Hand-over after the visit to the service-robot maker

They lease machines to hotel chains and want an indoor room-service robot. It takes one guest's order from the desk to the room, rides the lift, and opens its locked bay to a code keyed in on its screen. Their own fitters look after it on site with hand tools. They plan 2,000 a year and aim at 2,300 euros each for parts and assembly.

**Load**
- 10 kg in one bay. A box 200 wide, 180 deep and 150 mm high goes straight in.
- Bay floor at least 550 mm up, so that guests needn't stoop.
- Three litres of spilt soup or drink stay in the bay, even on a ramp. Drinks also get spilt on top of the robot.

**Building**
- Corridors are 750 mm wide. It turns on the spot within a 560 mm circle and is at most 1,100 mm tall.
- At most 55 kg empty; two people lift it into a van.
- 1.2 m/s on open, level floor.
- Lift sills 10 mm high.
- Ramps of 10 degrees, fully loaded, up and down, and parked there without power.
- Eight hours at an average of 60 W from a 25.6 V supply.

**People**
- It must notice people, low obstacles and stairs.
- A push of 30 N at 900 mm height must not tip it.
- The door presses on a hand with less than 50 N.
- The emergency stop still works after any single fault.
- With a flat battery, one person can push it out of the way.

**Their wall dock is fixed**
- The robot backs onto two sprung contacts on its centre line, 110 and 134 mm above the floor, which charge at 5 A.
- The dock's infrared beacon is 162 mm up, 38 mm toward the robot's left.

---

**What the brief comes down to**

Loaded, the robot weighs about 60 kg, or 589 N. On 10 degrees the slope pulls with 589 × 0.174 = 102 N; rolling resistance of about 15 N makes it 117 N. The 30 N push at 900 mm is a moment of 27 N m. The high bay and the small circle work against stability, so everything heavy goes low.

**1. Turning in the circle: wheels on the middle line**

Two driven wheels stand 370 apart on the centre line, with four casters around them. Driven wheels 100 mm behind the centre would need only two casters, but the far edge would then sweep a circle of about 700 mm. With the axle central, the sweep is 508 mm, set by the charging bars.

The casters stand at 90 across and 154 fore and aft. Their swivel reaches 225 from the centre, just inside the skirt's 229, so the wheelbase can't grow unless they stand closer together.

**2. Keeping grip over a ramp's edge: sprung wheels**

With rigid wheels, the change of slope lifts the middle pair by 139 × 169 / 308 × 0.176 = 13.4 mm. Each wheel therefore slides 14 up and 15 down on two hardened 10 mm rods with ball bushings.

Four soft springs of 0.82 N/mm, pressed 50 mm, give 164 N. With the wheel units' own weight the tyres carry about 243 N. The casters keep about 242 N of the empty robot, 29 N of it from the ballast. Stiffer springs would improve grip only by unloading the casters, which hold the robot upright.

A 6 mm anti-roll bar joins the wheel carriers, so that a sideways push is borne on the 370 track.

**3. Climbing and parking: hub motors with brakes**

Climbing takes 117 N × 0.0825 m / 2 = 4.8 N m a wheel. The 165 mm hub motors are rated at 5 and peak at 12. At 140 rpm they give 1.2 m/s. They need no reducer, belt or separate wheel bearing, which serves the price.

Parking takes 4.2 N m a wheel; the spring-applied brakes hold 5. At peak torque the reaction bends a guide rod to less than 6,000 / 98 = 61 MPa. Thrust and the wheel's overhang add less than as much again, and hardened bearing steel yields only above 1,000.

A button on the back lifts the brakes. With the pack flat it draws on a reserve battery: 1.4 Ah at 0.45 A lasts three hours.

**4. A base that the price allows**

A cast chassis would need a large tool and rework of it for each change. Laser-cut, bent steel does the job: a 4 mm bottom plate, two identical 3 mm caster bridges, four hexagon posts and a 3 mm deck. Steel down here also lowers the centre of mass.

The 5.4 kg battery stands between the wheels. Once its plugs behind the rear skirt are parted, it comes out downward on the bottom plate, which eight screws hold.

Two steel blocks of 1.5 kg, 70 × 70 × 40, stand on the same plate between the casters, one ahead of the battery and one behind it. They are the ballast against a push. Four screws on the plate's middle line hold them and stay in when the battery is changed; plate, battery and blocks come down as 11 kg.

**5. Noticing what is ahead**

- One laser scanner looks through a 15 mm slot between light ring and body. The body stands on four spacers behind its 240 degree view, so one scanner sees the front and both sides.
- A depth camera, tilted 20 degrees, sees the floor from 0.4 m. Stopping from 1.2 m/s at 1.2 m/s² takes 0.6 m, so full speed is only for level floor already seen.
- Eight drop sensors look down: two at each end, and one ahead of and behind each tyre.
- Ultrasonic heads at the front, sides and rear look for obstacles below the scanner's plane.
- The front skirt is a bumper. It trips after 1.5 mm at about 15 N, and its other 6.5 mm stop the robot from 0.12 m/s.

**6. A door that needs no corridor**

A hinged leaf would be 308 mm wide, but a 750 corridor leaves 250 beside the robot. The curved door therefore slides down inside the front by 280 mm. Its lower edge ends 24 above the body floor. This fixes the bay floor at 628.

The door runs on two 9 mm rails and a toothed belt. A 20-tooth pulley moves it 40 mm a turn, so 150 rpm opens it in 2.8 s. The motor's 0.3 N m on a 6.4 mm radius is 47 N; the current limit, 0.77 A of the motor's 0.8, leaves 45 N, and the door backs off when the force rises by 15 N. The worm gear holds it shut without power, where a plain gearbox could let it sink.

**7. Bay and body**

Four 20 mm aluminium profiles carry a 2 mm aluminium shelf and head plate; steel up here would raise the centre of mass. Even if it all rests on the middle, the payload bends the shelf to only 100 × 302 / 4 / 157 = 48 MPa, without counting its flanges.

A lift-out tub 90 deep keeps spills. Level, it holds about 5 litres.

The shells are 3 mm ABS, and PC-ABS where they take knocks. Thermoformed shells have cheaper tools, but lack the moulded ribs, laps and screw seats that remove brackets and hand trimming. At 2,000 a year moulding is justified.

**8. Stop circuit and wiring**

The stop button has two separate contacts. Each has its own timer, stop relay and brake relay. The wheels first brake by wire; 1.15 s later power is cut.

Leads to the body rise through grommets, and two trunks climb the rear profiles. Motor leads hang in loops for the suspension. Leads in the hatch and cap have slack for opening.

**Making**
- Laser-cut and bent: chassis, brackets, shelf, head plate.
- Milled: wheel carriers, for their bushing seats.
- Turned: rods, plungers, posts' ends, spacers.
- Sawn from flat bar: ballast blocks.
- Injection moulded: shells, skirts, ring, door, liner, tub. Walls have draft and inside corners are rounded.
- Bought: hub motors, casters, rails, gearmotor, battery, computers, sensors, screen.

**Assembly and service**
1. Join the bridges and casters to the rod plates; add rods, wheel carriers, anti-roll bar and springs.
2. Fit the power board and driver, close with the deck, add the scanner.
3. Fit the bumper, then the battery and ballast from below, rear skirt and light ring.
4. Build the body frame with boards, door drive, camera and liner.
5. Fit door, breast panel, side shells, hatch and cap.

Fuses lie behind the rear skirt. The computer and the door's release screws lie behind the back hatch. Hub motors need the body off, which is the price of the closed base. Four screws and four plugs behind the hatch free it, so hand tools should do; the fitters have to try it.

**Check against the brief**
- 10 kg: met, 48 MPa in the shelf when standing still, a third of its yield of about 160.
- Box 150 high: met; 155 clear between the tub's rim and the lamp, and 262 × 225 inside the tub for its 200 × 180.
- Bay floor: met, 628 against 550.
- Three litres: met on a 10 degree ramp with the tub otherwise empty, about 3.9 straight up or down and 2.8 + 0.57 = 3.4 at a slant, where a rim 10 mm lower would keep only 2.8. Missed once goods standing in the liquid displace more than about 0.4: an open grid must hold the goods above the liquid; its height and edge have to be worked out.
- Spills on top: cloth seals the speaker and microphone holes; to be tested.
- Corridor, circle and height: met, with a sweep of 508 against 560 and 750, and a height of 980 against 1,100.
- Mass: not shown. The estimate of 50 kg is too near to 55, so all parts have to be summed. Grips for two people aren't in the model yet.
- 1.2 m/s: met on level floor; it takes 140 rpm, and 150 W at 5 N m allow 286.
- Sill of 10: missed from rest, where loaded tyres slip. The robot backs off 100 mm and crosses at 0.3 m/s; to be tested.
- Ramp: met on a dry floor, in brake torque and, for a short climb, in motor torque. Grip needs a friction of 117 / 243 = 0.48, so a wet ramp is missed. The tyres need a softer tread, tested wet for (117 + 18) / 243 = 0.56, as it takes 60 × 0.3 = 18 N more to start at 0.3 m/s²; its compound has to be found. The model below has neither this tread nor the tub's grid; both must be in before it is released. Until the tread passes, the robot's map bars ramps that can get wet. A softer tread also rolls harder, and 4.8 of the motors' rated 5 N m is already taken, so their heat on a long climb is to be tested. Downhill it keeps to 0.15 m/s, because a harder stop would lift the rear casters. Starting uphill after backing down 10 degrees, or reversing uphill after driving down, can make it rear and slip; both cases are missed too. After a descent in either direction, the drive software lets it climb only from level floor, where the casters swing round first.
- Eight hours: 512 Wh / 60 W = 8.5 h; to be tested. A pack aged below 480 / 512 = 94% misses it: a larger one, or charging between trips, has to be worked out.
- Push: to be tested. Forward, the casters would resist only 213 × 0.139 = 29.6 N m against 27 without ballast, and a centre of mass 6 mm off the middle would use that up. With the 3 kg on the bottom plate they resist (213 + 29) × 0.139 = 33.6 N m, which bears 13 mm. Sideways two casters lift, and the anti-roll bar keeps the lean under a degree.
- Door: missed downward on the current limit alone, where about 9 N of door and carriage add to the belt's 45 and make 54. For opening, the limit must fall below 0.8 × 41 / 47 = 0.7 A; the force on a hand is then to be tested both ways.
- Locked bay: the worm holds the door and the screen takes the code; forcing it is to be tested.
- Lift: a radio calls it; the buyer must say which lifts it has to work with.
- People, low obstacles and stairs: to be tested.
- Stop after one fault: two channels; to be tested. Missed on a ramp if one hub brake fails, as the other's 5 / 0.0825 = 61 N and 15 of rolling resistance can't hold 102: a further brake on other wheels has to be worked out.
- Pushing with a flat battery: met, about 15 N on level floor, for three hours.
- Dock: met, bars at 110 and 134, receiver at 162 and 38 to the left; the 5 A pass a 10 A fuse.
- Price: not costed; parts and assembly must be summed against 2,300 euros before release. Hub motors, sheet metal, one scanner and identical bridges serve it.

design.py (build123d, millimetres) builds the pieces and their assembly, and ends with product, the parts list, where each made piece names the folder of its shop programs. Its other words: bodies: what moves as one, the first standing still; joins: how the copies of a body hold; joints: a tree, each at 0 in the pose drawn; stops: copies that meet at the end of a range; couples: gears, screws, belts and cables; rolls: how it runs on the floor; springs: their two ends; order: each copy with the way it comes from, and how far; show: about six seconds of the product at work; along: threaded on before the wire is fixed; carries: the load of its use; yearly: how many are made in a year; spec: the ratings, loads, sizes and flows of such a product; drives: what moves each axis; tools: tool points with their payload; harnesses: wires and cables with their ends, holds and runs, cut to length. Part 1 of 5:

FILE: design.py
"""Hotel delivery robot: two sprung hub motors and four casters under a round body with one bay and a powered door."""
import functools
import math

from build123d import *


# ---------------------------------------------------------------- outside (front is -y, the robot's left is +x)
WALL, SEAM, DRAFT, FAR = 3, 0.4, 1, 600
SKIRT_ROWS = ((232, 28, 0), (239, 44, 40), (245, 135, 110), (245, 204, 0))  # radius, height, blend
BODY_ROWS = ((238, 236, 0), (213, 400, 1700), (208, 940, 0))
SKIRT_LOW, SKIRT_TOP = SKIRT_ROWS[0][1], SKIRT_ROWS[-1][1]
LAP_LIP, LAP_PLAY, SHELL_LAP, SKIRT_LAP, PANEL_GAP = 1.4, 0.4, 3, 8, 1.5  # half laps at the seams, and the gap under the cap's rim
NOTCH_LEAN = 3  # of the edges of notches, where the halves of a mould shut on each other
CORNER_R, ROOT_R = WALL / 2, 1  # inside corners of the mouldings: between walls, and at the foot of bosses and pockets
RING_R, RING_IN_R, RING_LOW, RING_TOP, RING_WALL, RING_PARTS = 241, 207, 205, 221, 2.5, 4
RING_LUG_R, RING_LUG_ANGLE = 200, 27
CORE_R, CORE_KNEE, CORE_LEAN = 204, 800, 1  # the drum that breast panel, back panel and cap lie on
CAP_Z, CAP_SLOPE, CAP_CROWN, CAP_DOME_R, CAP_EDGE_R, CAP_SKIRT_Z = 932, 14.5, 19, 1080, 6, 810
SHOULDER_FRONT = ((-139, 812), (-131, 840), (-110, 853))  # y, z
SHOULDER_REAR, SHOULDER_R = ((80, 902), (150, 885), (180, 812)), 2
BROW_R, NOTCH_ANGLE, EAR_R = 122, 48, 14
DOOR_R, DOOR_LOW, DOOR_CORNER_Z, DOOR_ROLL_R, DOOR_SLOPE, DOOR_LIP_R, DOOR_ANGLE = 198, 548, 875, 48, 18, 114, 51
SILL_Z = 628
SHIELD = ((0, 410), (50, 420), (88, 452), (113, 495), (129, 550), (140, 628), (147, 750), (150.5, 850), (151, 950))  # half width, height
SHIELD_RIM = ((0, 374), (62, 389), (101, 430), (124, 485), (138, 550), (147, 628), (153, 750), (156, 850), (156, 950))
HATCH = ((0, 400), (45, 408), (74, 435), (88, 480), (93, 550), (95, 650), (96, 800), (96, 950))
HATCH_RIM = ((0, 370), (52, 381), (85, 417), (98, 472), (101, 550), (102, 650), (103, 800), (103, 950))
BEVEL_EYE = (110, 590)  # distance from the axis and height of the point that the bevels aim at
SMILE_W, SMILE_TOP, SMILE_LOW = 146, 474, 419
GATE_FLAT = 0.5  # off the window's lowest point, so that the gate's vestige stays clear of the breast panel
STRIP_W, STRIP_LOW, STRIP_TOP, STRIP_Y, STRIP_T = 40, 400, 770, 0, 1
FRONT_SONAR_Z, FRONT_SONAR_D, RANGER_Z, RANGER = (82, 157), 14, 123, (36, 14)
SIDE_SONAR_Z, SIDE_SONAR = 130, (54, 18)
PORT_Z, PORT_D, PORT_ANGLES = 185, 9, (-5, -22)  # two small openings in the skirt's left flank
RIB, SKIRT_RIBS, SHELL_RIBS = (1.8, 1.1, 6), ((68, 62),), ((290, 58), (340, 58), (450, 30), (660, 20), (730, 20))  # root, tip, height; z and half arc
BEZEL_Y, BEZEL_Z, BEZEL_SLOPE, BEZEL, SCREEN_OPENING = 83, 967, 6, (208, 164), (166, 125)
DISH = ((108, -50), (108, 150), (189, -20))  # inner front corner, rear corner, outer end
DISH_AT, DISH_TILT, CAP_BLEND_R = (148, 55, 947), (10, 6), 8
GRILLE, GRILLE_PITCH, GRILLE_HOLE = ((125, 8), (125, 110), (143, 98), (162, 66), (173, 30), (174, -2)), 6.5, ((30, 1.6), (60, 2), (120, 2.4))  # holes: up to y, diameter
MIC_Y, MIC_CIRCLE, MIC_HOLE, LIGHT_HOLE_AT = -66, 35, 2, (99, -35)

# ---------------------------------------------------------------- chassis
SIDES = (1, -1)
CLEAR = {3: 3.4, 4: 4.5, 5: 5.5, 6: 6.6}
CLINCH_HOLE = {3: 4.2, 4: 5.4, 5: 6.4}
PLATE_R, PLATE_W, PLATE_Z, PLATE_T = 226.5, 190, 30, 4  # its rim backs the skirts
ROD_PLATE = ((158, 84), (210, 84), (197, 112), (178, 140), (96, 88))  # the outline of one end
PLATE_TOP = PLATE_Z + PLATE_T
WHEEL_D, WHEEL_W, TRACK, HUB_D, AXLE_D, AXLE_FLATS, AXLE_END = 165, 45, 370, 134, 16, 14, 122
AXLE_Z, WHEEL_TRAVEL, WHEEL_DROOP = WHEEL_D / 2, 14, 15  # crest and foot of a 10 degree ramp take 13.4 each way
CASTER_X, CASTER_Y, CASTER_H, CASTER_D, CASTER_W, CASTER_TRAIL, CASTER_HOLES, CASTER_ROOM = 90, 154, 84, 63, 22, 15, (38, 44), 50
BRIDGE_T, POST_H, POST_AF, POST_AT = 3, 100, 13, (156, 118)
BRIDGE_TOP = CASTER_H + BRIDGE_T
BRIDGE_IN, BRIDGE_OUT, BRIDGE_FOOT, BRIDGE_LEG, BRIDGE_NOSE, BRIDGE_TOE = 66, 196, 22, (74, 134), 58, 72
LEAD_WAY = (45, 118)  # half width and reach of the notch that lets the battery's leads pass as it is lowered
DECK_Z, DECK_T, DECK_R, DECK_NOSE_R, DECK_NOSE_Y = BRIDGE_TOP + POST_H, 3, 236, 225, -13.6
DECK_TOP = DECK_Z + DECK_T
# The front skirt stands 9.5 proud of the light ring. Its 6.5 of travel after the trip stop the robot from the 0.12 m/s at which it nears anything.
BUMPER_TRAVEL, BUMPER_TRIP, BUMPER_LEAD = 8, 1.5, 5  # at rest the front skirt's axis lies BUMPER_LEAD ahead of the robot's
SKIRT_SPLIT = (BUMPER_TRAVEL - BUMPER_LEAD) / 2
PLUNGER_X, PLUNGER_Z, PLUNGER_SEAT_Y, PLUNGER_RIB_LOW = 105, DECK_Z - 11, -203, 50
PLUNGER_Y = PLUNGER_SEAT_Y - BUMPER_LEAD
SKIRT_SCREWS = ((110, 190, DECK_Z - 19), (26, BRIDGE_OUT, 60))  # x, y of the seat, z
ROD_X, ROD_Y, ROD_D, ROD_THREAD, ROD_SPIGOT, ROD_TOMMY, CARRIER_X = 145, 44, 10, 26, (7, 2.5), (3, 112), 141
CARRIER, CARRIER_Z, AXLE_CAP, AXLE_CAP_SCREWS, BUSH = (35, 116, 62), 57, (37, 48, 10), (18, 27), (19, 29)  # ball bushings LM10UU
CARRIER_TOP = CARRIER_Z + CARRIER[2]
KEEPER_W, KEEPER_T, KEEPER_WAY, KEEPER_SCREWS = 24, 2, 12, 48
CARRIER_IN, KEEPER_Z = CARRIER_X - CARRIER[0] / 2, CARRIER_Z - KEEPER_T
# Long, soft springs of 0.82 N/mm: the tyres carry 243 N on the level and 199 N at the foot of a 10 degree ramp. Loaded, they need a friction
# of 0.41 there and 0.48 on the ramp. The casters keep the rest, 242 N of the empty robot, which holds all four down under the 121 N of the brakes.
# A sill of 10 is taken at 0.3 m/s: from rest against it the loaded robot's tyres slip, so it backs off 100 and takes a run.
WHEEL_SPRING = {"wire": 1.6, "outer": 20, "active_coils": 13, "free_length": 100, "fitted_length": 50}
BUMP_BUFFER = (15, ROD_D - 0.3, WHEEL_SPRING["fitted_length"] - WHEEL_TRAVEL)  # outside, bore, length
REBOUND_BUFFER = (21, ROD_D - 0.3, KEEPER_Z - WHEEL_DROOP - PLATE_TOP)
# The anti-roll bar gives 5 N for each millimetre that one wheel stands above the other, so that a push from the side is borne on the track of 370.
ROLL_BAR_D, ROLL_BAR_Y, ROLL_BAR_Z, ROLL_BAR_SLIDE, ROLL_ARM_X, ROLL_BEND_R = 6, -120, 106, 2, 109, 12
ROLL_TIP_Y, ROLL_TIP_DEPTH, TIP_BUSH = -33, 11, (8, ROLL_BAR_D + 0.06, 10)
ROLL_FORK, ROLL_FORK_X, ROLL_FORK_NOSE, ROLL_FORK_SCREWS = (10, 32, 27), 92, 5, (11, 21)
BUMPER_SPRING = {"wire": 1, "outer": 11, "active_coils": 10, "free_length": 47.5, "fitted_length": 41.5}  # 6 N each
PLUNGER_D, PLUNGER_L, PLUNGER_STUD, PLUNGER_FLAG, CLIP = 8, 78, 8, (3, 12), (6, 12, 0.7)
GUIDE, GUIDE_SCREWS = (34, 30, 22), (24, 18)  # linear bearing block SC8UU
GUIDE_BUSH, GUIDE_WASHER = (15, 24), (18, 8.4, 1.5)  # its LM8UU lies sunk in an open bore; a washer across each mouth seats the spring and the clip
SPRING_SEAT_Y = PLUNGER_Y + BUMPER_SPRING["fitted_length"]
GUIDE_Y = SPRING_SEAT_Y + GUIDE_WASHER[2] + GUIDE[1] / 2
FORK_SWITCH_Y, FORK_SWITCH_SCREWS, FORK_SWITCH_EAR = PLUNGER_Y + PLUNGER_L + PLUNGER_FLAG[1] + BUMPER_TRIP, 19, 3
BATTERY, THIN_T, PAD_T, STRAP_W, STRAP_X, STRAP_Y = (122, 196, 140), 1.5, 2, 20, 75, 30
BATTERY_Z = PLATE_TOP + THIN_T
STRAP_TOP, BATTERY_PAD = BATTERY_Z + BATTERY[2] + 0.85 * PAD_T, (110, STRAP_W, 2)
BOTTOM_SCREWS, ROD_PLATE_SCREWS = ((84, 52), (26, 209)), ((106, 52), (126, 52))
BALLAST, BALLAST_Y, BALLAST_SCREWS = (70, 70, 40), 145, 40  # a block of 1.5 kg under each bridge, clear of the casters' swivel
BRIDGE_STANDOFFS = ((65, 138), (65, 182))
POWER_PROPS = [(-16, 155), (0, 181), (104, 148), (-104, 148)]  # further standoffs, beside the power board's plugs and fuses
DROP_AT, DROP_SCREWS, DROP_SIGHT = (54, -209), 22, 8
FLANK_DROP_R, FLANK_DROP_ANGLE = 218, 30  # four more drop sensors, ahead of and behind the tyres: at any slant a sensor meets an edge 40 before a wheel
RANGER_Y, RANGER_SCREWS, SONAR_GRIP = -231, 50, 12
SONAR_X, SONAR_SCREWS, SONAR_BRACKET_X, BRACKET_SCREWS = 226, 30, 214, 16
REAR_SONAR_Z, RECEIVER_AT = 80, (38, 162)
SKIRT_BRACKET_Y = SKIRT_SCREWS[0][1] - 36
LIDAR_Y, LIDAR, LIDAR_SCREWS, LIDAR_RISE, LIDAR_FOOT_X = -150, (70, 70, 37), 50, 10.5, 56
POWER_BOARD, POWER_Y, CONTROL_BOARD, CONTROL_Y, DOOR_BOARD, DOOR_BOARD_AT = (244, 72), 164, (130, 80), 10, (120, 80), (80, 42)
BOARD_T, BOARD_MARGIN, STANDOFF_L, DRIVER = 1.6, 10, 10, (120, 62, 30)
BUSHING_D, DECK_WAYS, FLOOR_WAYS = 36, ((88, -78), (-88, -78), (55, 160), (-40, 145)), ((55, 160), (-48, -14))
DECK_TIES = {"left loom": (48, -56, 135), "right loom": (-48, -56, 45), "left sonar": (150, -88, 0), "right sonar": (-150, -88, 0),
             "left drop": (78, -150, 90), "right drop": (-78, -150, 90), "rear loom": (34, 100, 75), "left tail": (40, 195, 90), "right tail": (-30, 194, 170),
             "control": (-25, 90, 90), "ring": (150, 5, 0), "lidar": (-12, -70, 110), "rear supply": (-80, 95, 90), "middle supply": (-80, -10, 90), "front supply": (-71, -104, 90),
             "left flank": (112, -20, 90), "right flank": (-112, -20, 90), "left quarter": (114, 72, 75), "right quarter": (-114, 72, 105)}  # x, y, way of the cable
BRIDGE_TIES = {s: (s * 80, 100, 90) for s in SIDES}
PAD_Y, PAD_Z, PAD, BAR_Z, BAR, BAR_STUDS, SWITCH_Z = 247, 138, (116, 88), (110, 134), (90, 14, 3), 60, 160
SWITCH_POCKET, SWITCH_Y, LUG_T = (27, 21), PAD_Y - 5, 0.8
INLET_AT, INLET_HOLE = (-RECEIVER_AT[0], RECEIVER_AT[1]), 8.2  # panel socket 5.5 x 2.1, M8, for the hand charger

# ---------------------------------------------------------------- body frame, bay and door drive
SPACER_H, SPACER_D, FLOOR_T, FLOOR_R = 50, 16, 4, 230
FLOOR_Z = DECK_TOP + SPACER_H
FLOOR_TOP = FLOOR_Z + FLOOR_T
UPRIGHT, UPRIGHT_X, UPRIGHT_Y, HEAD_Z, CROWN_Z, SHEET_T = 20, 165, 70, 800, 886, 2
LUG_X, LUG_TOP_Y, LUG_W = 186, 44, 18
SHELL_PINS, SHELL_PIN, FORK_W, FORK_SLOT, FORK_HOLE = ((30, 219), (196, 60)), (4, 10), 13, (3.3, 20), 4.1
BREAST_SCREW_Z, BREAST_HALF, WELL_FLOOR, SPRUE_Z, SPRUE_HOLE = (560, 770), 177, 2.5, 540, 8
HATCH_SEAT_Y, HATCH_SCREW_X, HATCH_SCREW_Z = 178, 45, (608, 785)
STOP_Z, RELEASE_Z, STOP_SEAT_Y, STOP_PAD_W, STOP_HOLE, RELEASE_HOLE = 745, 685, 206, 60, 22.3, 16.2
FAN_Z, FAN_Y, FAN, FAN_HOLES = 462, 191, (60, 15), 50
BAY_FRONT, BAY_REAR, BAY_W, BAY_H, BAY_CORNER_R, PORCH_DEPTH = -69, 168, 284, 252, 75, 56
TRAY, TRAY_Y, TRAY_WALL, TRAY_PEG, TRAY_PEGS = (266, 229, 90), BAY_FRONT + 3, 2, (4, 4.5), [(s * 100, -47) for s in SIDES]
PORCH_W, SILL_R = 2 * UPRIGHT_X - UPRIGHT - 2, DOOR_LIP_R - 26  # a finger's room between the hard sill and the door's lip
SILL_FLAP = ((80, -70, 2), (80, -78, 2), (47, -112, 100))  # x, y, corner radius
DOOR_GAP, CHEEK_GAP = 2.5, 1  # to the cap; degrees to the liner's cheeks
LINER_SCREWS = ((118, SILL_Z - 18), (60, CROWN_Z + 13))  # x, z
DOOR_SEAT_Y, DOOR_SCREW_X, DOOR_SCREW_Z = -160, 92, (560, 610)
SPACERS = ((120, -55), (130, 100))
SHELF_Z = SILL_Z - WALL - SHEET_T
SHELF_SCREW_Z, FLANGE_LOW, THICK_WASHER = SHELF_Z - 13, SHELF_Z - 24, (12, 4.3, 1.6)  # the washer spans the upright's slot
MAST_Y, MAST_T, MAST_W, MAST_SCREW_X, MAST_FOOT = BAY_FRONT, 3, 140, 58, 30
DOOR_TRAVEL, RAIL_X, RAIL, RAIL_PITCH, BLOCK, BLOCK_SCREWS = 280, 48, (9, 6.5), 20, (20, 40, 10), (15, 16)  # MGN9H
BLOCK_Z = DOOR_SCREW_Z[0] + 12
RAIL_L, RAIL_Z = DOOR_TRAVEL + BLOCK[1], BLOCK_Z - DOOR_TRAVEL / 2
RAIL_SCREW_Z = [RAIL_Z + (k - 2.5) * 3 * RAIL_PITCH for k in range(6)]
BUFFER_D, CARRIAGE_T, CARRIAGE_ARM_X, CLAMP_X, CLAMP_Z, CLAMP_SCREWS = 8, 3, 72, 16, 579, 14
BRUSH_W, BRUSH_Z, BRUSH_ANGLE = 7, SILL_Z - 9, 38
PULLEY_Z, IDLER_Z, PULLEY_D, BELT_W, BELT_T, BELT_OFF = 276, 606, 12.2, 6, 0.8, 2.5  # belt, pulleys and clamp are drawn without their teeth
PULLEY_LEAD = 40  # GT2, 20 teeth: 100 a second at 150 rpm
GEARBOX_SCREWS, END_SWITCH_X, END_SWITCH_TAIL = (40, 28), -32, 15
MOTOR_PLATE_SCREW, MOTOR_SLIDE, MOTOR_WINDOW = (62, PULLEY_Z + 26), 6, (50, 44, 3)
END_SWITCH_Z = [RAIL_Z + s * (RAIL_L / 2 - 10) for s in SIDES]  # the carriage covers each over the last 6 of its travel
MAST_WAY_D, MAST_WAYS = 16, ((-25, 538), (-25, 326))
CAMERA, CAMERA_Y, CAMERA_SCREWS, CAMERA_FOOT_X = (90, 25, 25), -147, 45, 45
CAMERA_KNEE, CAMERA_ARM, CAMERA_TILT = 434, 35, 20  # it sees the floor from 0.4 m to beyond 2 m ahead; a stop from full speed takes 0.6 m
COMPUTER, COMPUTER_AT, COMPUTER_SCREWS = (120, 100, 45), (-55, 120), (132, 70)
RESERVE, RESERVE_AT, RESERVE_SCREWS = (72, 38, 38), (116, 130), 82
FLOOR_TIES = {"camera": (-92, -70, 90), "body": (58, 118, 90), "bus": (-8, 2, 25), "drip": (172, -8, 0)}
MAST_TIES, CAMERA_TIES = {"upper": (-24, 490, 90), "lower": (-24, 400, 90)}, {"upper": (-18, 360, 90), "lower": (-18, 295, 90)}
CROWN_TIES, TRUNK_TIE_Z = {"trunk": (112, 108, 0), "lamp": (45, 50, 45), "network": (-112, 112, 45)}, (370, 470, 570, 670, 770)

# ---------------------------------------------------------------- head
CAP_POSTS = ((104, -50, 25), (101, 83, 60))  # x, y, length of the standoff
SCREEN, SCREEN_GASKET_T, SCREEN_SCREWS = (183, 141, 7), 1, (196, 90)
GASKET, GASKET_WINDOW, GASKET_FREE_T = (SCREEN[0] - 2, SCREEN[1] - 2, 2), (SCREEN_OPENING[0] + 2, SCREEN_OPENING[1] + 2, 1), 1.5
SPEAKER, SPEAKER_SCREWS, SPEAKER_DROP, SPEAKER_AT = (36, 70, 16), 106, 8, (0, -9)
MEMBRANE = ((-29, -56, 3), (9, -56.5, 3), (22, -62, 3), (30, -62, 3), (30, -24, 20), (17, 12, 20), (4, 34, 10), (-12, 49, 10), (-29, 59, 3))  # x, y in the dish, corner radius
MEMBRANE_T, VENT_PATCH = 0.3, (8, 0.2)
MIC_BOARD_D, MIC_DROP, MIC_SCREW_R = 82, 8, 22
PILOT, BOSS_R = 2.3, 3.2  # for screws of 2.9 that cut their own thread
PILOT_DEPTH, INSERT_HOLE = 8.6, {4: 5, 5: 6}  # catalogue holes; the heat-set inserts are drawn without the knurl that melts into them
DISPLAY_COMPUTER, DISPLAY_SCREWS, SCREEN_TAIL_Y = (120, 70, 18), (130, 50), -62
RADIO, RADIO_AT, RADIO_SCREWS = (50, 32, 14), (-75, 0), 60
AERIAL, AERIAL_Z, AERIAL_ANGLES = (20, 16, 0.5), 922, (35, 145)  # degrees of arc, height, thickness
AERIAL_R = CORE_R - WALL - (AERIAL_Z - CORE_KNEE) * math.tan(math.radians(CORE_LEAN))
LAMP_Y, LAMP_HOLE, ACCESS_D = 10, 22, 10


def corners(w, h):
    return [(s * w / 2, t * h / 2) for t in SIDES for s in SIDES]


def sonar_y(z):
    """Where the front skirt's face lies at that height."""
    (r0, z0, _), (r1, z1, _) = next(pair for pair in zip(SKIRT_ROWS, SKIRT_ROWS[1:]) if z <= pair[1][1])
    return -round(r0 + (r1 - r0) * (z - z0) / (z1 - z0), 1)


MICS = [(MIC_CIRCLE * math.sin(k * math.pi / 3), MIC_CIRCLE * math.cos(k * math.pi / 3)) for k in range(6)]
PINHOLES = [(0, MIC_Y), LIGHT_HOLE_AT, *[(x, MIC_Y + y) for x, y in MICS]]
LUGS = [(LUG_X, s * LUG_TOP_Y, HEAD_Z + SHEET_T) for s in SIDES]
FORKS = [(x, s * y, FLOOR_TOP) for x, y in SHELL_PINS for s in SIDES]
PORTS = [Plane((*polar(SKIRT_ROWS[-1][0], a), PORT_Z), z_dir=polar(-1, a)) for a in PORT_ANGLES]
SONAR_SEATS = [Plane((0, sonar_y(z + FRONT_SONAR_D / 2 + 1), z), x_dir=(1, 0, 0), z_dir=(0, -1, 0)) for z in FRONT_SONAR_Z]
REAR_SEATS = [Plane((x, y, z), x_dir=(1, 0, 0), z_dir=(0, 1, 0))
              for x, y, z in ((0, -sonar_y(REAR_SONAR_Z + FRONT_SONAR_D / 2 + 2), REAR_SONAR_Z), (RECEIVER_AT[0], PAD_Y, RECEIVER_AT[1]))]
SKIRT_SEATS = [Plane((s * x, y, z), z_dir=(0, 1, 0)) for x, y, z in SKIRT_SCREWS for s in SIDES]
BREAST_SEATS = [Plane((s * UPRIGHT_X, -UPRIGHT_Y - UPRIGHT / 2, z), z_dir=(0, -1, 0)) for z in BREAST_SCREW_Z for s in SIDES]
HATCH_SEATS = [Plane((s * HATCH_SCREW_X, HATCH_SEAT_Y, z), z_dir=(0, 1, 0)) for z in HATCH_SCREW_Z for s in SIDES]
BUTTON_SEATS = [Plane((0, STOP_SEAT_Y, z), z_dir=(0, 1, 0)) for z in (STOP_Z, RELEASE_Z)]
CAMERA_SEAT = Plane(Pos(0, CAMERA_Y, CAMERA_KNEE) * Rot(90 + CAMERA_TILT, 0, 0) * Pos(0, CAMERA_ARM))
FAN_SEATS = [Plane((x, FAN_Y, FAN_Z + z), z_dir=(0, 1, 0)) for x, z in corners(FAN_HOLES, FAN_HOLES)]
DOOR_SEATS = [Plane((s * DOOR_SCREW_X, DOOR_SEAT_Y, z), z_dir=(0, -1, 0)) for z in DOOR_SCREW_Z for s in SIDES]
LINER_HOLES = [(0, LAMP_Y, LAMP_HOLE), *[(s * x, y, ACCESS_D) for x, y, _ in CAP_POSTS for s in SIDES]]


def paired(points):
    return [(s * x, y) for x, y in points for s in SIDES]


def fore_and_aft(points):
    return [(x, s * y) for s in SIDES for x, y in points]


def around(centre, points):
    return [(centre[0] + x, centre[1] + y) for x, y in points]


def board_holes(size):
    return corners(size[0] - BOARD_MARGIN, size[1] - BOARD_MARGIN)


RODS, POSTS, CASTERS, UPRIGHTS = (corners(2 * x, 2 * y) for x, y in ((ROD_X, ROD_Y), POST_AT, (CASTER_X, CASTER_Y), (UPRIGHT_X, UPRIGHT_Y)))
BOTTOM_HOLES, ROD_PLATE_HOLES = (fore_and_aft(paired(screws)) for screws in (BOTTOM_SCREWS, ROD_PLATE_SCREWS))
BALLAST_HOLES = fore_and_aft([(0, BALLAST_Y + s * BALLAST_SCREWS / 2) for s in SIDES])
FOOT_HOLES = paired(BOTTOM_SCREWS + ROD_PLATE_SCREWS)
BRIDGE_CASTER_HOLES = paired(around((CASTER_X, CASTER_Y), corners(*CASTER_HOLES)))
ROLL_FORK_HOLES = paired([(ROLL_FORK_X, ROLL_BAR_Y + y) for y in ROLL_FORK_SCREWS])
KEEPER_HOLES = [(0, s * KEEPER_SCREWS / 2) for s in SIDES]
STRAP_HOLES = corners(2 * STRAP_X, 2 * STRAP_Y)
DROP_HOLES = paired([(DROP_AT[0] + s * DROP_SCREWS / 2, DROP_AT[1]) for s in SIDES])
FLANK_DROPS = [Rot(0, 0, s * FLANK_DROP_ANGLE) * Pos(FLANK_DROP_R, 0, PLATE_TOP) * Rot(0, 0, 90) for s in SIDES]
DROP_EARS = paired([(DROP_SCREWS / 2, 0)])
GUIDE_HOLES = paired(around((PLUNGER_X, GUIDE_Y), corners(*GUIDE_SCREWS)))
FORK_SWITCH_HOLES = paired([(PLUNGER_X + s * FORK_SWITCH_SCREWS / 2, FORK_SWITCH_Y) for s in SIDES])
SKIRT_BRACKET_HOLES = paired([(SKIRT_SCREWS[0][0] + s * BRACKET_SCREWS / 2, SKIRT_BRACKET_Y) for s in SIDES])
SONAR_BRACKET_HOLES = corners(2 * SONAR_BRACKET_X, BRACKET_SCREWS)
LIDAR_FOOT_HOLES = around((0, LIDAR_Y), corners(2 * LIDAR_FOOT_X, LIDAR_SCREWS))
RING_NOTCH = (8, 11, 6)
RING_TURNS = [45 + k * 360 / RING_PARTS for k in range(RING_PARTS)]
RING_HOLES = [polar(RING_LUG_R, turn + s * RING_LUG_ANGLE) for turn in RING_TURNS for s in SIDES]
CONTROL_HOLES = around((0, CONTROL_Y), board_holes(CONTROL_BOARD))
DOOR_BOARD_HOLES = around(DOOR_BOARD_AT, board_holes(DOOR_BOARD))
COMPUTER_HOLES = around(COMPUTER_AT, corners(*COMPUTER_SCREWS))
RESERVE_EARS = paired([(RESERVE_SCREWS / 2, 0)])
MAST_FOOT_HOLES, CAMERA_FOOT_HOLES = paired([(MAST_SCREW_X, MAST_Y - MAST_FOOT + 10)]), paired([(CAMERA_FOOT_X, CAMERA_Y + 24)])
BUFFER_HOLES = paired([(RAIL_X, RAIL_Z + s * (RAIL_L + BUFFER_D) / 2) for s in SIDES])
BLOCK_HOLES = paired(around((RAIL_X, BLOCK_Z), corners(*BLOCK_SCREWS)))
CLAMP_HOLES = [(CLAMP_X, CLAMP_Z + s * CLAMP_SCREWS / 2) for s in SIDES]
RADIO_HOLES = [(RADIO_AT[0] + s * RADIO_SCREWS / 2, RADIO_AT[1]) for s in SIDES]
SHELL_PIN_HOLES = paired([p[:2] for p in FORKS])
SONAR_HOLES = [(0, s * SONAR_SCREWS / 2) for s in SIDES]


# ---------------------------------------------------------------- outer forms that the shells are cut from
def tan(angle):
    return math.tan(math.radians(angle))


def polar(radius, angle):
    return radius * math.cos(math.radians(angle)), radius * math.sin(math.radians(angle))


def facing(y, way):
    """The upright plane at y that looks along way (1: to the rear), with the product's x and z as its axes up to a mirror."""
    return Plane((0, y, 0), x_dir=(-way, 0, 0), z_dir=(0, way, 0))


def sloping(z):
    """The plane through height z on the axis that falls to the front as the cap does."""
    return Plane((0, 0, z), x_dir=(1, 0, 0), z_dir=(0, -tan(CAP_SLOPE), 1))


@functools.cache
def drum(rows, inset=0, seam=90, past=0):
    """A turned body through rows; with an inset, the room inside it, which runs past both ends."""
    points, past = [(r - inset, z) for r, z, _ in rows], past or abs(inset)
    for end, inner, way in ((0, 1, -past), (-1, -2, past)):
        (r0, z0), (r1, z1) = points[end], points[inner]
        points[end] = (r0 + way * (r1 - r0) / (z1 - z0), z0 + way)
    with BuildPart() as form:
        with BuildSketch(Plane.XZ.rotated((0, 0, seam))) as profile:
            Polygon(*points, (0, points[-1][1]), (0, points[0][1]), align=None)
            for r, z, blend in rows[1:-1]:
                fillet(profile.vertices().sort_by_distance((r - inset, z))[0], blend)
        revolve(axis=Axis.Z)
    return form.part


def radius_of(form, z):
    return max(p.X for p, _ in form.find_intersection_points(Axis((0, 1, z), (1, 0, 0))))


@functools.cache
def core(inset=0, seam=0, low=300):
    r, top = CORE_R - inset, 1020 - inset
    with BuildPart() as form:
        with BuildSketch(Plane.XZ.rotated((0, 0, seam))):
            Polygon((0, low - inset), (r, low - inset), (r, CORE_KNEE), (r - (top - CORE_KNEE) * tan(CORE_LEAN), top), (0, top), align=None)
        revolve(axis=Axis.Z)
    return form.part


def u_outline(half, grow=0):
    with BuildSketch() as outline:
        with BuildLine():
            edge = Spline(*[(-x, z) for x, z in half[:0:-1]], *half)
            if grow:
                steps = [k / 40 for k in range(41)]
                edge = Spline(*[edge @ t + (edge % t).cross(Vector(0, 0, grow)) for t in steps], mode=Mode.REPLACE)
            Line(edge @ 1, edge @ 0)
        make_face()
    return outline.sketch


@functools.cache
def opening(way, grow=0):
    """The U-shaped opening between the side shells: -1 at the front, 1 at the rear."""
    with BuildPart() as form:
        with BuildSketch(facing(way * 100, way)):
            add(u_outline(SHIELD_RIM if way < 0 else HATCH_RIM, grow))
        extrude(amount=200)
    return form.part


@functools.cache
def recess(way, inset=0):
    """The hollow in that opening: its floor is the core, its bevelled rim a funnel that opens from an eye inside the body."""
    rays = []
    for x, z in SHIELD if way < 0 else HATCH:
        depth = math.sqrt(CORE_R**2 - x**2) - BEVEL_EYE[0]
        rays.append((x / depth, (z - BEVEL_EYE[1]) / depth))
    with BuildPart() as form:
        for depth in (12, 130):
            with BuildSketch(facing(way * (BEVEL_EYE[0] + depth - inset), way)):
                add(u_outline([(u * depth, BEVEL_EYE[1] + v * depth) for u, v in rays]))
        loft(ruled=True)
        add(core(inset), mode=Mode.SUBTRACT)
    return form.part


def above_shoulder(drop=0):
    """All that lies above a side shell's upper edge."""
    front, rear = [[(y, z - drop) for y, z in points] for points in (SHOULDER_FRONT, SHOULDER_REAR)]
    along = (1, tan(CAP_SLOPE))
    with BuildPart() as form:
        with BuildSketch(Plane.YZ.offset(-50)):
            with BuildLine():
                Spline(*front, tangents=((0.1, 1), along))
                Line(front[-1], rear[0])
                Spline(*rear, tangents=(along, (0.1, -1)))
                Polyline(rear[-1], (300, rear[-1][1]), (300, 1100), (-300, 1100), (-300, front[0][1]), front[0])
            make_face()
        extrude(amount=400)
    return form.part


def strip_outline(grow=0):
    with BuildPart() as form:
        with BuildSketch(Plane.YZ.offset(180)):
            with Locations((STRIP_Y, (STRIP_LOW + STRIP_TOP) / 2)):
                SlotOverall(STRIP_TOP - STRIP_LOW + 2 * grow, STRIP_W + 2 * grow, rotation=90)
        extrude(amount=60)
    return form.part


def smile(grow=0):
    with BuildPart() as form:
        with BuildSketch(facing(-170, -1)) as outline:
            with BuildLine():
                arc = ThreePointArc((-SMILE_W / 2, SMILE_TOP), (0, SMILE_LOW), (SMILE_W / 2, SMILE_TOP))
                Line(arc @ 1, arc @ 0)
            make_face()
            fillet(outline.vertices(), 8)
            if grow:
                offset(amount=grow)
        extrude(amount=34)
    return form.part


def door_profile(inset=0, lip=0):
    r, corner = DOOR_R - inset, DOOR_CORNER_Z - inset * tan(45 - DOOR_SLOPE / 2)
    with BuildSketch() as profile:
        Polygon((lip, DOOR_LOW), (r, DOOR_LOW), (r, corner), (lip, corner + (r - lip) * tan(DOOR_SLOPE)), align=None)
        fillet(profile.vertices().sort_by_distance((r, corner))[0], DOOR_ROLL_R - inset)
    return profile.sketch


def door_form(inset=0, angle=DOOR_ANGLE, lip=DOOR_LIP_R):
    with BuildPart() as form:
        with BuildSketch(Plane.XZ.rotated((0, 0, -90 - angle))):
            add(door_profile(inset, lip))
        revolve(axis=Axis.Z, revolution_arc=2 * angle)
    return form.part


BEZEL_PLANE = Plane((0, BEZEL_Y, BEZEL_Z), x_dir=(1, 0, 0), z_dir=(0, -tan(BEZEL_SLOPE), 1))
DOME_CENTRE = sloping(CAP_Z).from_local_coords((0, 0, CAP_CROWN - CAP_DOME_R))


def dome_point(x, y, inset=0):
    return Vector(x, y, DOME_CENTRE.Z + math.sqrt((CAP_DOME_R - inset) ** 2 - x**2 - (y - DOME_CENTRE.Y) ** 2))


def dish_plane(inset=0):
    return Plane(DISH_AT, x_dir=(1, 0, -tan(DISH_TILT[1])), z_dir=(tan(DISH_TILT[1]), -tan(DISH_TILT[0]), 1)).offset(-inset)


def dish(inset):
    """The hollow at the left of the bezel, deep at the rear and running out to the front."""
    front, rear, outer = [(x - DISH_AT[0], y - DISH_AT[1]) for x, y in DISH]
    with BuildPart() as form:
        with BuildSketch(dish_plane(inset)) as plan:
            with BuildLine():
                Polyline(outer, (outer[0], front[1]), front, rear)
                TangentArc(outer, rear, tangent=(0, 1))
            make_face()
            fillet(plan.vertices().filter_by(lambda v: abs(v.Y - outer[1]) > 1), 13)
            if inset:
                offset(amount=inset)
        extrude(amount=40)
        fillet(form.faces().sort_by(Axis.Z)[0].edges(), 10 + inset)
    return form.part


def notch(inset):
    """The sector that the door takes out of the cap: a brow in the middle and an ear at each side."""
    with BuildPart() as form:
        with BuildSketch(Plane.XY.offset(CORE_KNEE - 15)) as plan:
            Polygon((0, 0), polar(330, -90 - NOTCH_ANGLE), polar(330, -90 + NOTCH_ANGLE), align=None)
            Circle(BROW_R, mode=Mode.SUBTRACT)
            fillet(plan.vertices().group_by(Axis.Y)[-1], EAR_R)
            if inset:
                offset(amount=inset)
        extrude(amount=180)
        draft(form.faces().filter_by(lambda f: abs(f.normal_at().Z) < 0.1), Plane.XY.offset(DOOR_CORNER_Z), -DRAFT)
    return form.part


@functools.cache
def cap_form(inset=0):
    with BuildPart() as form:
        add(core(inset, -90))
        split(bisect_by=Plane.XY.offset(CORE_KNEE + 2 - inset / 2))
        with Locations(DOME_CENTRE):
            Sphere(CAP_DOME_R - inset, rotation=(CAP_SLOPE, 0, -90), mode=Mode.INTERSECT)
        add(notch(inset), mode=Mode.SUBTRACT)
        uprights = [e for e in form.edges() if e.bounding_box().size.Z > 50 and e.length < 120 and math.hypot(e.center().X,
            e.center().Y) > DOOR_R - 8]
        fillet(uprights, CAP_EDGE_R + 1 - inset)
        fillet([e for e in form.faces().filter_by(GeomType.SPHERE)[0].edges() if e.bounding_box().size.X > 0.1], CAP_EDGE_R - inset)
        add([dish(inset), dish(inset).mirror(Plane.YZ)], mode=Mode.SUBTRACT)
        split(bisect_by=BEZEL_PLANE.offset(-inset), keep=Keep.BOTTOM)
        with BuildPart() as bezel:
            with BuildSketch(BEZEL_PLANE.offset(-inset)):
                RectangleRounded(BEZEL[0] - inset, BEZEL[1] - inset, 14 - inset / 2)
            extrude(amount=-30)
            draft(bezel.faces().filter_by(lambda f: abs(f.normal_at().Z) < 0.5), BEZEL_PLANE.offset(-inset), 40)
            fillet(bezel.faces().sort_by(Axis.Z)[-1].edges(), 5 - inset)
            add(core(inset + 0.3, -90), mode=Mode.INTERSECT)
        creases = form.faces().filter_by(GeomType.SPHERE).sort_by(SortBy.AREA)[-1].edges()
        bezel_foot = creases.sort_by_distance(dome_point(BEZEL[0] / 4, BEZEL_Y - BEZEL[1] / 2))[0]
        dish_rims = [creases.sort_by_distance(dome_point(*p))[0] for p in paired([GRILLE[3]])]
        fillet([bezel_foot, *dish_rims], CAP_BLEND_R - inset)
    return form.part


MIC_PLANE = Plane(dome_point(0, MIC_Y, WALL), x_dir=(1, 0, 0), z_dir=dome_point(0, MIC_Y, WALL) - DOME_CENTRE)


def boss(plane, radius, length, within=None, taper=-DRAFT):
    """A round boss that grows from its seat on the plane toward the wall."""
    with BuildPart() as form:
        with Locations(plane):
            Cone(radius, radius - length * tan(taper), length, align=UP)
        if within is not None:
            add(within, mode=Mode.INTERSECT)
    return form.part


UP, DOWN = (Align.CENTER, Align.CENTER, Align.MIN), (Align.CENTER, Align.CENTER, Align.MAX)


def seat(at, way):
    return Plane(at, z_dir=way)


def well_bores(seats):
    return [boss(s.offset(WELL_FLOOR), 4.4, 70, taper=-0.6) for s in seats] + [boss(s.offset(-1), CLEAR[4] / 2, 5) for s in seats]


def screw_wells(seats, within):
    """Wells that sink M4 screws from the outside down to their seats: what is added, and what is cut."""
    return [boss(s, 6.5, 60, within) for s in seats], well_bores(seats)


def inside_corners(part, least=55):
    """The hollow edges along walls, at which the surface turns by `least` degrees or more."""
    normals = {}
    for face in part.faces():
        for edge in face.edges().filter_by(lambda e: e.length > 2 * WALL):
            normals.setdefault(edge, []).append(face.normal_at(edge @ 0.5))
    return ShapeList(edge for edge, n in normals.items() if n[-1].cross(n[0]).dot(edge % 0.5) > math.sin(math.radians(least)))


def boss_roots(part):
    return inside_corners(part).filter_by(lambda e: e.is_closed)


# ---------------------------------------------------------------- shells
def hoop_ribs(rows, ribs, middle):
    """Level ribs inside a turned wall, about the angle `middle`"""
    root, tip, height = RIB
    with BuildPart() as form:
        for z, arc in ribs:
            r = radius_of(drum(rows, WALL), z)
            with BuildSketch(Plane.XZ.rotated((0, 0, middle - arc))):
                Polygon((r + 1, z - root / 2), (r + 1, z + root / 2), (r - height, z + tip / 2), (r - height, z - tip / 2), align=None)
            revolve(axis=Axis.Z, revolution_arc=2 * arc)
    return form.part


def sonar_notches(way):
    radius, play = SIDE_SONAR[1] / 2, 0.5 + 2 * SKIRT_SPLIT * (way < 0)
    with BuildPart() as form:
        with BuildSketch(Plane.YZ) as outline:
            flank = [(way * (play + u), SIDE_SONAR[0] / 2 + 0.5 - u * tan(NOTCH_LEAN)) for u in (radius, -2 * SKIRT_LAP)]
            Polygon(*[(y, SIDE_SONAR_Z + s * z) for s in SIDES for y, z in flank[::s * way]], align=None)
            fillet(outline.vertices().group_by(Axis((0, 0, 0), (way, 0, 0)))[-1], radius)
        extrude(amount=FAR / 2, both=True)
    return form.part


def lapped_half(rows, seam, plane, edge, lap):
    """The half of a turned wall that lies beyond the plane. Its outer layer ends `edge` from the plane and its inner layer `lap` from it:
    a tongue where lap is negative, else the rebate that takes the other half's tongue"""
    with BuildPart() as half:
        add(drum(rows, 0, seam))
        add(drum(rows, WALL, seam), mode=Mode.SUBTRACT)
        split(bisect_by=plane.offset(min(edge, lap)))
        with BuildPart(mode=Mode.SUBTRACT):
            with Locations(plane.offset(max(edge, lap))):
                Box(4 * FAR, 4 * FAR, 20, align=DOWN)
            add(drum(rows, LAP_LIP + LAP_PLAY * (lap < 0), seam), mode=Mode.SUBTRACT if lap < 0 else Mode.INTERSECT)
    return half.part


def skirt_half(way):
    """Half of the drum, with its share of the notches for the side sonars. The front half slides over the rear half's tongues."""
    lap = -SKIRT_LAP if way > 0 else SKIRT_LAP + 2 * SKIRT_SPLIT + SEAM
    with BuildPart() as half:
        add(lapped_half(SKIRT_ROWS, -90 * way, facing(0, way), SKIRT_SPLIT, lap))
        add(sonar_notches(way), mode=Mode.SUBTRACT)
        add(hoop_ribs(SKIRT_ROWS, SKIRT_RIBS + ((SKIRT_TOP - 3, 60),) * (way < 0), 90 * way))
    return half.part


def plunger_rib(x):
    """An upright rib that leads a low push up to the plunger's boss"""
    root, tip, _ = RIB
    with BuildPart() as rib:
        for ahead_by, thickness in ((1, tip), (25, root)):
            with BuildSketch(facing(PLUNGER_SEAT_Y - ahead_by, -1)):
                with Locations((x, PLUNGER_Z)):
                    Rectangle(thickness, PLUNGER_Z - PLUNGER_RIB_LOW + thickness, align=(Align.CENTER, Align.MAX))
        loft(ruled=True)
        add(drum(SKIRT_ROWS, WALL / 2), mode=Mode.INTERSECT)
    return rib.part


def front_skirt_blank():
    mid_wall = drum(SKIRT_ROWS, WALL / 2)
    with BuildPart() as skirt:
        add(skirt_half(-1))
        plungers = [seat((s * PLUNGER_X, PLUNGER_SEAT_Y, PLUNGER_Z), (0, -1, 0)) for s in SIDES]
        add([*[boss(p, 5.5, 30, mid_wall) for p in plungers], *[plunger_rib(p.origin.X) for p in plungers]])
        add([boss(p, INSERT_HOLE[5] / 2, 14.5, taper=0.5) for p in plungers], mode=Mode.SUBTRACT)
        sonars = [p.offset(-SONAR_GRIP) for p in SONAR_SEATS]
        add([boss(p, FRONT_SONAR_D / 2 + 2, 20, mid_wall) for p in sonars])
        add([boss(p, FRONT_SONAR_D / 2, 20, taper=-0.5) for p in sonars], mode=Mode.SUBTRACT)
        ears = [seat((s * RANGER_SCREWS / 2, RANGER_Y, RANGER_Z), (0, -1, 0)) for s in SIDES]
        add([boss(p, BOSS_R, 20, mid_wall) for p in ears])
        add([boss(p, PILOT / 2, 9, taper=0.5) for p in ears], mode=Mode.SUBTRACT)
        with BuildSketch(facing(RANGER_Y, -1)):
            with Locations((0, RANGER_Z)):
                SlotOverall(RANGER[0] + SEAM, RANGER[1] + SEAM)
        extrude(amount=20, taper=-DRAFT, mode=Mode.SUBTRACT)
    return skirt.part


def make_front_skirt():
    with BuildPart() as skirt:
        add(front_skirt_blank())
        with Locations(PORTS):
            Cylinder(PORT_D / 2, 4 * WALL, mode=Mode.SUBTRACT)
    return skirt.part


def charging_pad(inset=0):
    with BuildPart() as pad:
        with BuildSketch(facing(PAD_Y - inset, 1)):
            with Locations((0, PAD_Z)):
                RectangleRounded(PAD[0] - 1.5 * inset, PAD[1] - 1.5 * inset, 12 - inset / 2)
        extrude(amount=-16, taper=-15)
    return pad.part


def switch_pocket(inset=0):
    """Sinks the power switch, so that neither dock nor wall can press it"""
    with BuildPart() as pocket:
        with BuildSketch(facing(SWITCH_Y - inset, 1)):
            with Locations((0, SWITCH_Z)):
                RectangleRounded(SWITCH_POCKET[0] + 1.4 * inset, SWITCH_POCKET[1] + 1.4 * inset, 3 + 0.7 * inset)
        extrude(amount=PAD_Y - SWITCH_Y + 1, taper=-10)
    return pocket.part


def sleeve_bores():
    return [boss(p.offset(-SONAR_GRIP), FRONT_SONAR_D / 2, 20, taper=-0.5) for p in REAR_SEATS]


def make_rear_skirt():
    with BuildPart() as skirt:
        add([skirt_half(1), charging_pad()])  # the flat for the charging bars and the power switch
        add([drum(SKIRT_ROWS, WALL, -90), charging_pad(WALL)], mode=Mode.SUBTRACT)
        fillet(inside_corners(skirt.part).filter_by_position(Axis.X, -PAD[0], PAD[0]), CORNER_R)
        walls, bores = screw_wells(SKIRT_SEATS, drum(SKIRT_ROWS, WALL / 2, -90))
        sleeves = [p.offset(-SONAR_GRIP) for p in REAR_SEATS]  # for the rear sonar and the dock's receiver
        add([*walls, switch_pocket(WALL), *[boss(p, FRONT_SONAR_D / 2 + 2, SONAR_GRIP - 2) for p in sleeves]])
        add(switch_pocket(), mode=Mode.SUBTRACT)
        fillet(inside_corners(skirt.part).filter_by_position(Axis.Y, SKIRT_LAP, PAD_Y), ROOT_R)
        add([*bores, *sleeve_bores()], mode=Mode.SUBTRACT)
        with BuildSketch(facing(PAD_Y, 1)):
            with Locations([(s * BAR_STUDS / 2, z) for z in BAR_Z for s in SIDES]):
                Circle(CLEAR[4] / 2)
            with Locations((-INLET_AT[0], INLET_AT[1])):
                Circle(INLET_HOLE / 2)
        with BuildSketch(facing(SWITCH_Y, 1)):
            with Locations((0, SWITCH_Z)):
                Rectangle(19.2, 12.9)  # cut-out of a KCD1 rocker switch
        extrude(amount=-WALL, mode=Mode.SUBTRACT)
    return skirt.part


def ring_section(inset=0):
    lean = (RING_TOP - DECK_TOP) * tan(2)
    top = RING_TOP - inset
    return [(RING_IN_R + inset, DECK_TOP), (RING_R - inset, DECK_TOP), (RING_R - inset - lean, top), (RING_IN_R + inset + lean, top)]


def ring_notches():
    """Where two quarters meet, the inner wall leaves a way for the strip's lead"""
    with BuildPart() as form:
        with BuildSketch(level(DECK_TOP)):
            with Locations([Rot(0, 0, s * 180 / RING_PARTS) * Pos(RING_IN_R, 0) for s in SIDES]):
                Rectangle(*RING_NOTCH[:2])
        extrude(amount=RING_NOTCH[2], taper=NOTCH_LEAN)
    return form.part


def make_ring_diffuser():
    """A quarter of the light ring: a channel, open below, that stands on the deck over the LED strip."""
    arc = 360 / RING_PARTS - 0.1
    with BuildPart() as diffuser:
        with BuildSketch(Plane.XZ.rotated((0, 0, -arc / 2))) as section:
            Polygon(*ring_section(), align=None)
            fillet(section.vertices().group_by(Axis.Y)[-1], RING_WALL + 0.5)
            Polygon(*ring_section(RING_WALL), align=None, mode=Mode.SUBTRACT)
            fillet([section.vertices().sort_by_distance(corner)[0] for corner in ring_section(RING_WALL)[2:]], RING_WALL / 2)
            with Locations((RING_R, DECK_TOP)):
                Rectangle(20, 2 * (RING_LOW - DECK_TOP), mode=Mode.SUBTRACT)
        revolve(axis=Axis.Z, revolution_arc=arc)
        add(ring_notches(), mode=Mode.SUBTRACT)
        with BuildSketch(Plane.XY.offset(DECK_TOP)):
            with Locations([Rot(0, 0, s * RING_LUG_ANGLE) * Pos(RING_LUG_R, 0) for s in SIDES]):
                with Locations((1.5, 0)):
                    RectangleRounded(14, 14, 1)
                Circle(CLEAR[3] / 2, mode=Mode.SUBTRACT)
        extrude(amount=RING_WALL)
        fillet(inside_corners(diffuser.part), RING_WALL / 2)
    return diffuser.part


def shell_lug(at, width):
    """A tongue with a flat seat at its tip, thickening toward the wall."""
    x, y, z = at
    with BuildPart() as lug:
        for along_by, grow in ((-7, 0), (6, 0), (90, 1)):
            with BuildSketch(Plane.YZ.offset(x + along_by)):
                with Locations((y, z + WALL / 2 + grow / 2)):
                    Rectangle(width + along_by / 8, WALL + grow)
        loft(ruled=True)
        add(drum(BODY_ROWS, WALL / 2), mode=Mode.INTERSECT)
    return lug.part


def fork_slot(at):
    """Splits a lug into two prongs with a lead-in, which snap round a pin of the body floor."""
    throat, length = FORK_SLOT
    half = [(-8, throat), (-2, throat / 2), (length, throat / 2 - 0.3)]
    with BuildPart() as slot:
        with BuildSketch(Plane(at)):
            Polygon(*[(x, -y) for x, y in half], *half[::-1], align=None)
        extrude(amount=2 * WALL, both=True)
    return slot.part


@functools.cache
def side_shell_blank(side):
    """Two shells meet in a lapped hairline under the breast panel and the back panel"""
    with BuildPart() as shell:
        add(lapped_half(BODY_ROWS, 180, Plane.YZ, SEAM / 2, -SHELL_LAP if side > 0 else SHELL_LAP + SEAM))
        for cut in (opening(-1), opening(1), above_shoulder()):
            add(cut, mode=Mode.SUBTRACT)
        outside = max(shell.faces().filter_by(GeomType.CONE), key=lambda f: f.area)
        fillet([e for e in outside.edges() if e.center().Z > SHOULDER_FRONT[0][1]], SHOULDER_R)
        add(strip_outline(SEAM) - drum(BODY_ROWS, STRIP_T), mode=Mode.SUBTRACT)
        add([hoop_ribs(BODY_ROWS, SHELL_RIBS, 0), *[shell_lug(p, LUG_W) for p in LUGS], *[shell_lug(p, FORK_W) - fork_slot(p) for p in FORKS]])
        if side < 0:
            mirror(about=Plane.YZ, mode=Mode.REPLACE)
    return shell.part


def lug_holes(side):
    return [(seat((side * x, y, z), (0, 0, 1)), d, 2 * WALL) for places, d in ((LUGS, CLEAR[4]), (FORKS, FORK_HOLE)) for x, y, z in places]


def side_shell(side):
    sprue_hole = (seat((side * LUG_X, STRIP_Y, SPRUE_Z), (side, 0, 0)), SPRUE_HOLE, 40)  # the sprue is drilled out under the flank strip
    with BuildPart() as shell:
        add(side_shell_blank(side))
        for mouth, d, depth in (*lug_holes(side), sprue_hole):
            with Locations(mouth):
                Cylinder(d / 2, depth, align=UP, mode=Mode.SUBTRACT)
    return shell.part


def make_left_shell():
    return side_shell(1)


def make_right_shell():
    return side_shell(-1)


def below(z):
    return Solid.make_box(FAR, FAR, z, Plane((-FAR / 2, -FAR / 2, 0)))


def doorway():
    with BuildPart() as form:
        with BuildSketch(facing(-100, -1)) as outline:
            add(u_outline(SHIELD, -1))
            split(bisect_by=Plane.ZX.offset(SILL_Z))
            fillet(outline.vertices().group_by(Axis.Y)[0], 5)
        extrude(amount=200)
    return form.part

def make_breast_panel():
    """The shield under the door, with a jamb up each side of it and a flange that the side shells cover."""
    under = WALL + SEAM
    with BuildPart() as panel:
        add(opening(-1, 10))
        with BuildSketch(facing(-90, -1)):
            with Locations((0, BREAST_SCREW_Z[0] + 180)):
                RectangleRounded(2 * BREAST_HALF, 400, 15)
        extrude(amount=200)
        add(drum(BODY_ROWS, under), mode=Mode.INTERSECT)
        add(opening(-1, -SEAM) & drum(BODY_ROWS))
        add(recess(-1), mode=Mode.SUBTRACT)
        add(drum(BODY_ROWS, under + 2.5) - recess(-1, WALL), mode=Mode.SUBTRACT)
        add(below(CAP_SKIRT_Z - PANEL_GAP), mode=Mode.INTERSECT)
        for radius in (2 * SEAM, CORNER_R):  # the step that takes the side shells' edge, then the crease behind the bevel
            fillet(inside_corners(panel.part, 15).sort_by(Axis.Z)[0], radius)
        fillet(inside_corners(panel.part, 15), CORNER_R)
        add(doorway(), mode=Mode.SUBTRACT)
        walls, bores = screw_wells(BREAST_SEATS, drum(BODY_ROWS, under + 1))
        add(walls)
        fillet(boss_roots(panel.part), ROOT_R)
        add([*bores, smile(-4)], mode=Mode.SUBTRACT)
        add(smile(SEAM / 2) - core(WALL / 2), mode=Mode.SUBTRACT)
    return panel.part


def make_smile_window():
    with BuildPart() as window:
        add(core())
        add(core(WALL / 2), mode=Mode.SUBTRACT)
        add(smile(), mode=Mode.INTERSECT)
        split(bisect_by=level(SMILE_LOW + GATE_FLAT))
    return window.part


def make_flank_strip():
    with BuildPart() as strip:
        add(strip_outline())
        add(drum(BODY_ROWS, -0.6), mode=Mode.INTERSECT)
        add(drum(BODY_ROWS, STRIP_T), mode=Mode.SUBTRACT)
    return strip.part


def button_pad(inset=0):
    with BuildPart() as pad:
        with BuildSketch(facing(STOP_SEAT_Y - inset, 1)):
            with Locations((0, (STOP_Z + RELEASE_Z) / 2)):
                SlotCenterToCenter(STOP_Z - RELEASE_Z, STOP_PAD_W - 1.5 * inset, rotation=90)
        extrude(amount=-7, taper=-15)
    return pad.part


def make_back_panel():
    """The service hatch, with a raised flat for the stop button and the brake release, and the fan's slots"""
    with BuildPart() as panel:
        add(opening(1, -SEAM))
        add(drum(BODY_ROWS, 0, 0), mode=Mode.INTERSECT)
        add(recess(1), mode=Mode.SUBTRACT)
        add(drum(BODY_ROWS, WALL, 0) - recess(1, WALL), mode=Mode.SUBTRACT)
        add(below(CAP_SKIRT_Z - PANEL_GAP), mode=Mode.INTERSECT)
        add(button_pad() - core(WALL / 2))
        add(button_pad(WALL), mode=Mode.SUBTRACT)
        fillet(inside_corners(panel.part, 15), CORNER_R)
        walls, bores = screw_wells(HATCH_SEATS, core(WALL / 2))
        add([*walls, *[boss(p, BOSS_R, 20, core(WALL / 2)) for p in FAN_SEATS]])
        fillet(boss_roots(panel.part), ROOT_R)
        add([*bores, *[boss(p, PILOT / 2, 8.5, taper=0.5) for p in FAN_SEATS]], mode=Mode.SUBTRACT)
        add([boss(p.offset(-WALL), d / 2, WALL) for p, d in zip(BUTTON_SEATS, (STOP_HOLE, RELEASE_HOLE))], mode=Mode.SUBTRACT)  # IEC 60947-5-1, 22 and 16 mm
        with BuildSketch(facing(FAN_Y + 6, 1)):
            with Locations((0, FAN_Z)):
                with GridLocations(25, 7, 2, 6):
                    SlotOverall(22, 3.5)
        extrude(amount=10, taper=-DRAFT, mode=Mode.SUBTRACT)
    return panel.part


def make_door():
    with BuildPart() as door:
        with BuildSketch(Plane.XZ.rotated((0, 0, -90 - DOOR_ANGLE))):
            add(door_profile(0, DOOR_LIP_R))
            add(door_profile(WALL), mode=Mode.SUBTRACT)
        revolve(axis=Axis.Z, revolution_arc=2 * DOOR_ANGLE)
        add([boss(p, 4.5, 25, door_form(WALL / 2)) for p in DOOR_SEATS])
        add([boss(p, INSERT_HOLE[4] / 2, 25, door_form(WALL), 0.5) for p in DOOR_SEATS], mode=Mode.SUBTRACT)
    return door.part


def grille_points():
    """Staggered rows of holes inside the outline of the left speaker field."""
    sides = list(zip(GRILLE, GRILLE[1:] + GRILLE[:1]))
    grid = [(GRILLE[0][0] + 1 + i * GRILLE_PITCH * math.sqrt(3) / 2, (j + i % 2 / 2) * GRILLE_PITCH) for i in range(10) for j in range(19)]
    return [(x, y) for x, y in grid if all((b[0] - a[0]) * (y - a[1]) < (b[1] - a[1]) * (x - a[0]) for a, b in sides)]


def speaker_plane(side):
    plane = dish_plane(WALL + SPEAKER_DROP)
    at, z, x = [(side * v.X, v.Y, v.Z) for v in (plane.from_local_coords(SPEAKER_AT), plane.z_dir, plane.x_dir * side)]
    return Plane(at, x_dir=x, z_dir=z)


def seats_on(plane, points):
    return [Plane(plane.from_local_coords(p), x_dir=plane.x_dir, z_dir=plane.z_dir) for p in points]


def speaker_seats(side):
    return seats_on(speaker_plane(side), [(0, s * SPEAKER_SCREWS / 2) for s in SIDES])


SCREEN_BACK = BEZEL_PLANE.offset(-WALL - SCREEN_GASKET_T - SCREEN[2])
SCREEN_SEATS = seats_on(SCREEN_BACK, corners(*SCREEN_SCREWS))
MIC_SEATS = seats_on(MIC_PLANE.offset(-MIC_DROP), [polar(MIC_SCREW_R, a) for a in (0, 120, 240)])
CAP_SEATS = SCREEN_SEATS + speaker_seats(1) + speaker_seats(-1) + MIC_SEATS
CAP_POST_SEATS = [seat((s * x, y, CROWN_Z + SHEET_T + length), (0, 0, 1)) for x, y, length in CAP_POSTS for s in SIDES]


def door_room():
    """What the cap leaves free round the door; under the door's roll it widens toward the cap's rim."""
    angle, lip, roll, low = DOOR_ANGLE + 1.5, DOOR_LIP_R - DOOR_GAP, DOOR_ROLL_R + DOOR_GAP, CAP_SKIRT_Z - WALL
    centre = Vector(DOOR_R - DOOR_ROLL_R, DOOR_CORNER_Z - DOOR_ROLL_R * tan(45 - DOOR_SLOPE / 2))
    with BuildPart() as room:
        with BuildSketch(Plane.XZ.rotated((0, 0, -90 - angle))):
            with BuildLine():
                arc = CenterArc(centre, roll, NOTCH_LEAN, 90 - DOOR_SLOPE - NOTCH_LEAN)
                foot, top = arc @ 0, arc @ 1
                Polyline(top, (lip, top.Y + (top.X - lip) * tan(DOOR_SLOPE)), (lip, low), (foot.X + (foot.Y - low) * tan(NOTCH_LEAN), low), foot)
            make_face()
        revolve(axis=Axis.Z, revolution_arc=2 * angle)
    return room.part


@functools.cache
def cap_blank():
    with BuildPart() as cap:
        add(cap_form())
        with BuildPart(mode=Mode.SUBTRACT):  # the room inside, less the bosses
            add(cap_form(WALL))
            add([boss(p, 4.5, 24) - boss(p, INSERT_HOLE[4] / 2, 24, taper=0.5) for p in CAP_POST_SEATS], mode=Mode.SUBTRACT)
            add([boss(Plane(p.offset(PILOT_DEPTH / 2).origin - Vector(0, 0, 6)), BOSS_R + 0.1, 16).split(p) for p in CAP_SEATS], mode=Mode.SUBTRACT)
        split(bisect_by=Plane.XY.offset(CAP_SKIRT_Z))
        add(door_room(), mode=Mode.SUBTRACT)
        with BuildSketch(BEZEL_PLANE.offset(-WALL - 0.5)):
            RectangleRounded(*SCREEN_OPENING, 1)
        extrude(amount=WALL + 1, taper=-10, mode=Mode.SUBTRACT)
        with BuildSketch(Plane.XY.offset(DOOR_CORNER_Z + 30)):
            for reach, d in GRILLE_HOLE:
                with Locations(paired([(x, y) for x, y in grille_points() if reach == min(r for r, _ in GRILLE_HOLE if y < r)])):
                    Circle(d / 2)
            with Locations(PINHOLES):
                Circle(MIC_HOLE / 2)
        extrude(amount=70, mode=Mode.SUBTRACT)
    return cap.part


def make_cap():
    with BuildPart() as cap:
        add(cap_blank())
        with Locations(CAP_SEATS):  # drilled square to each seat
            Cylinder(PILOT / 2, PILOT_DEPTH, align=UP, mode=Mode.SUBTRACT)
    return cap.part
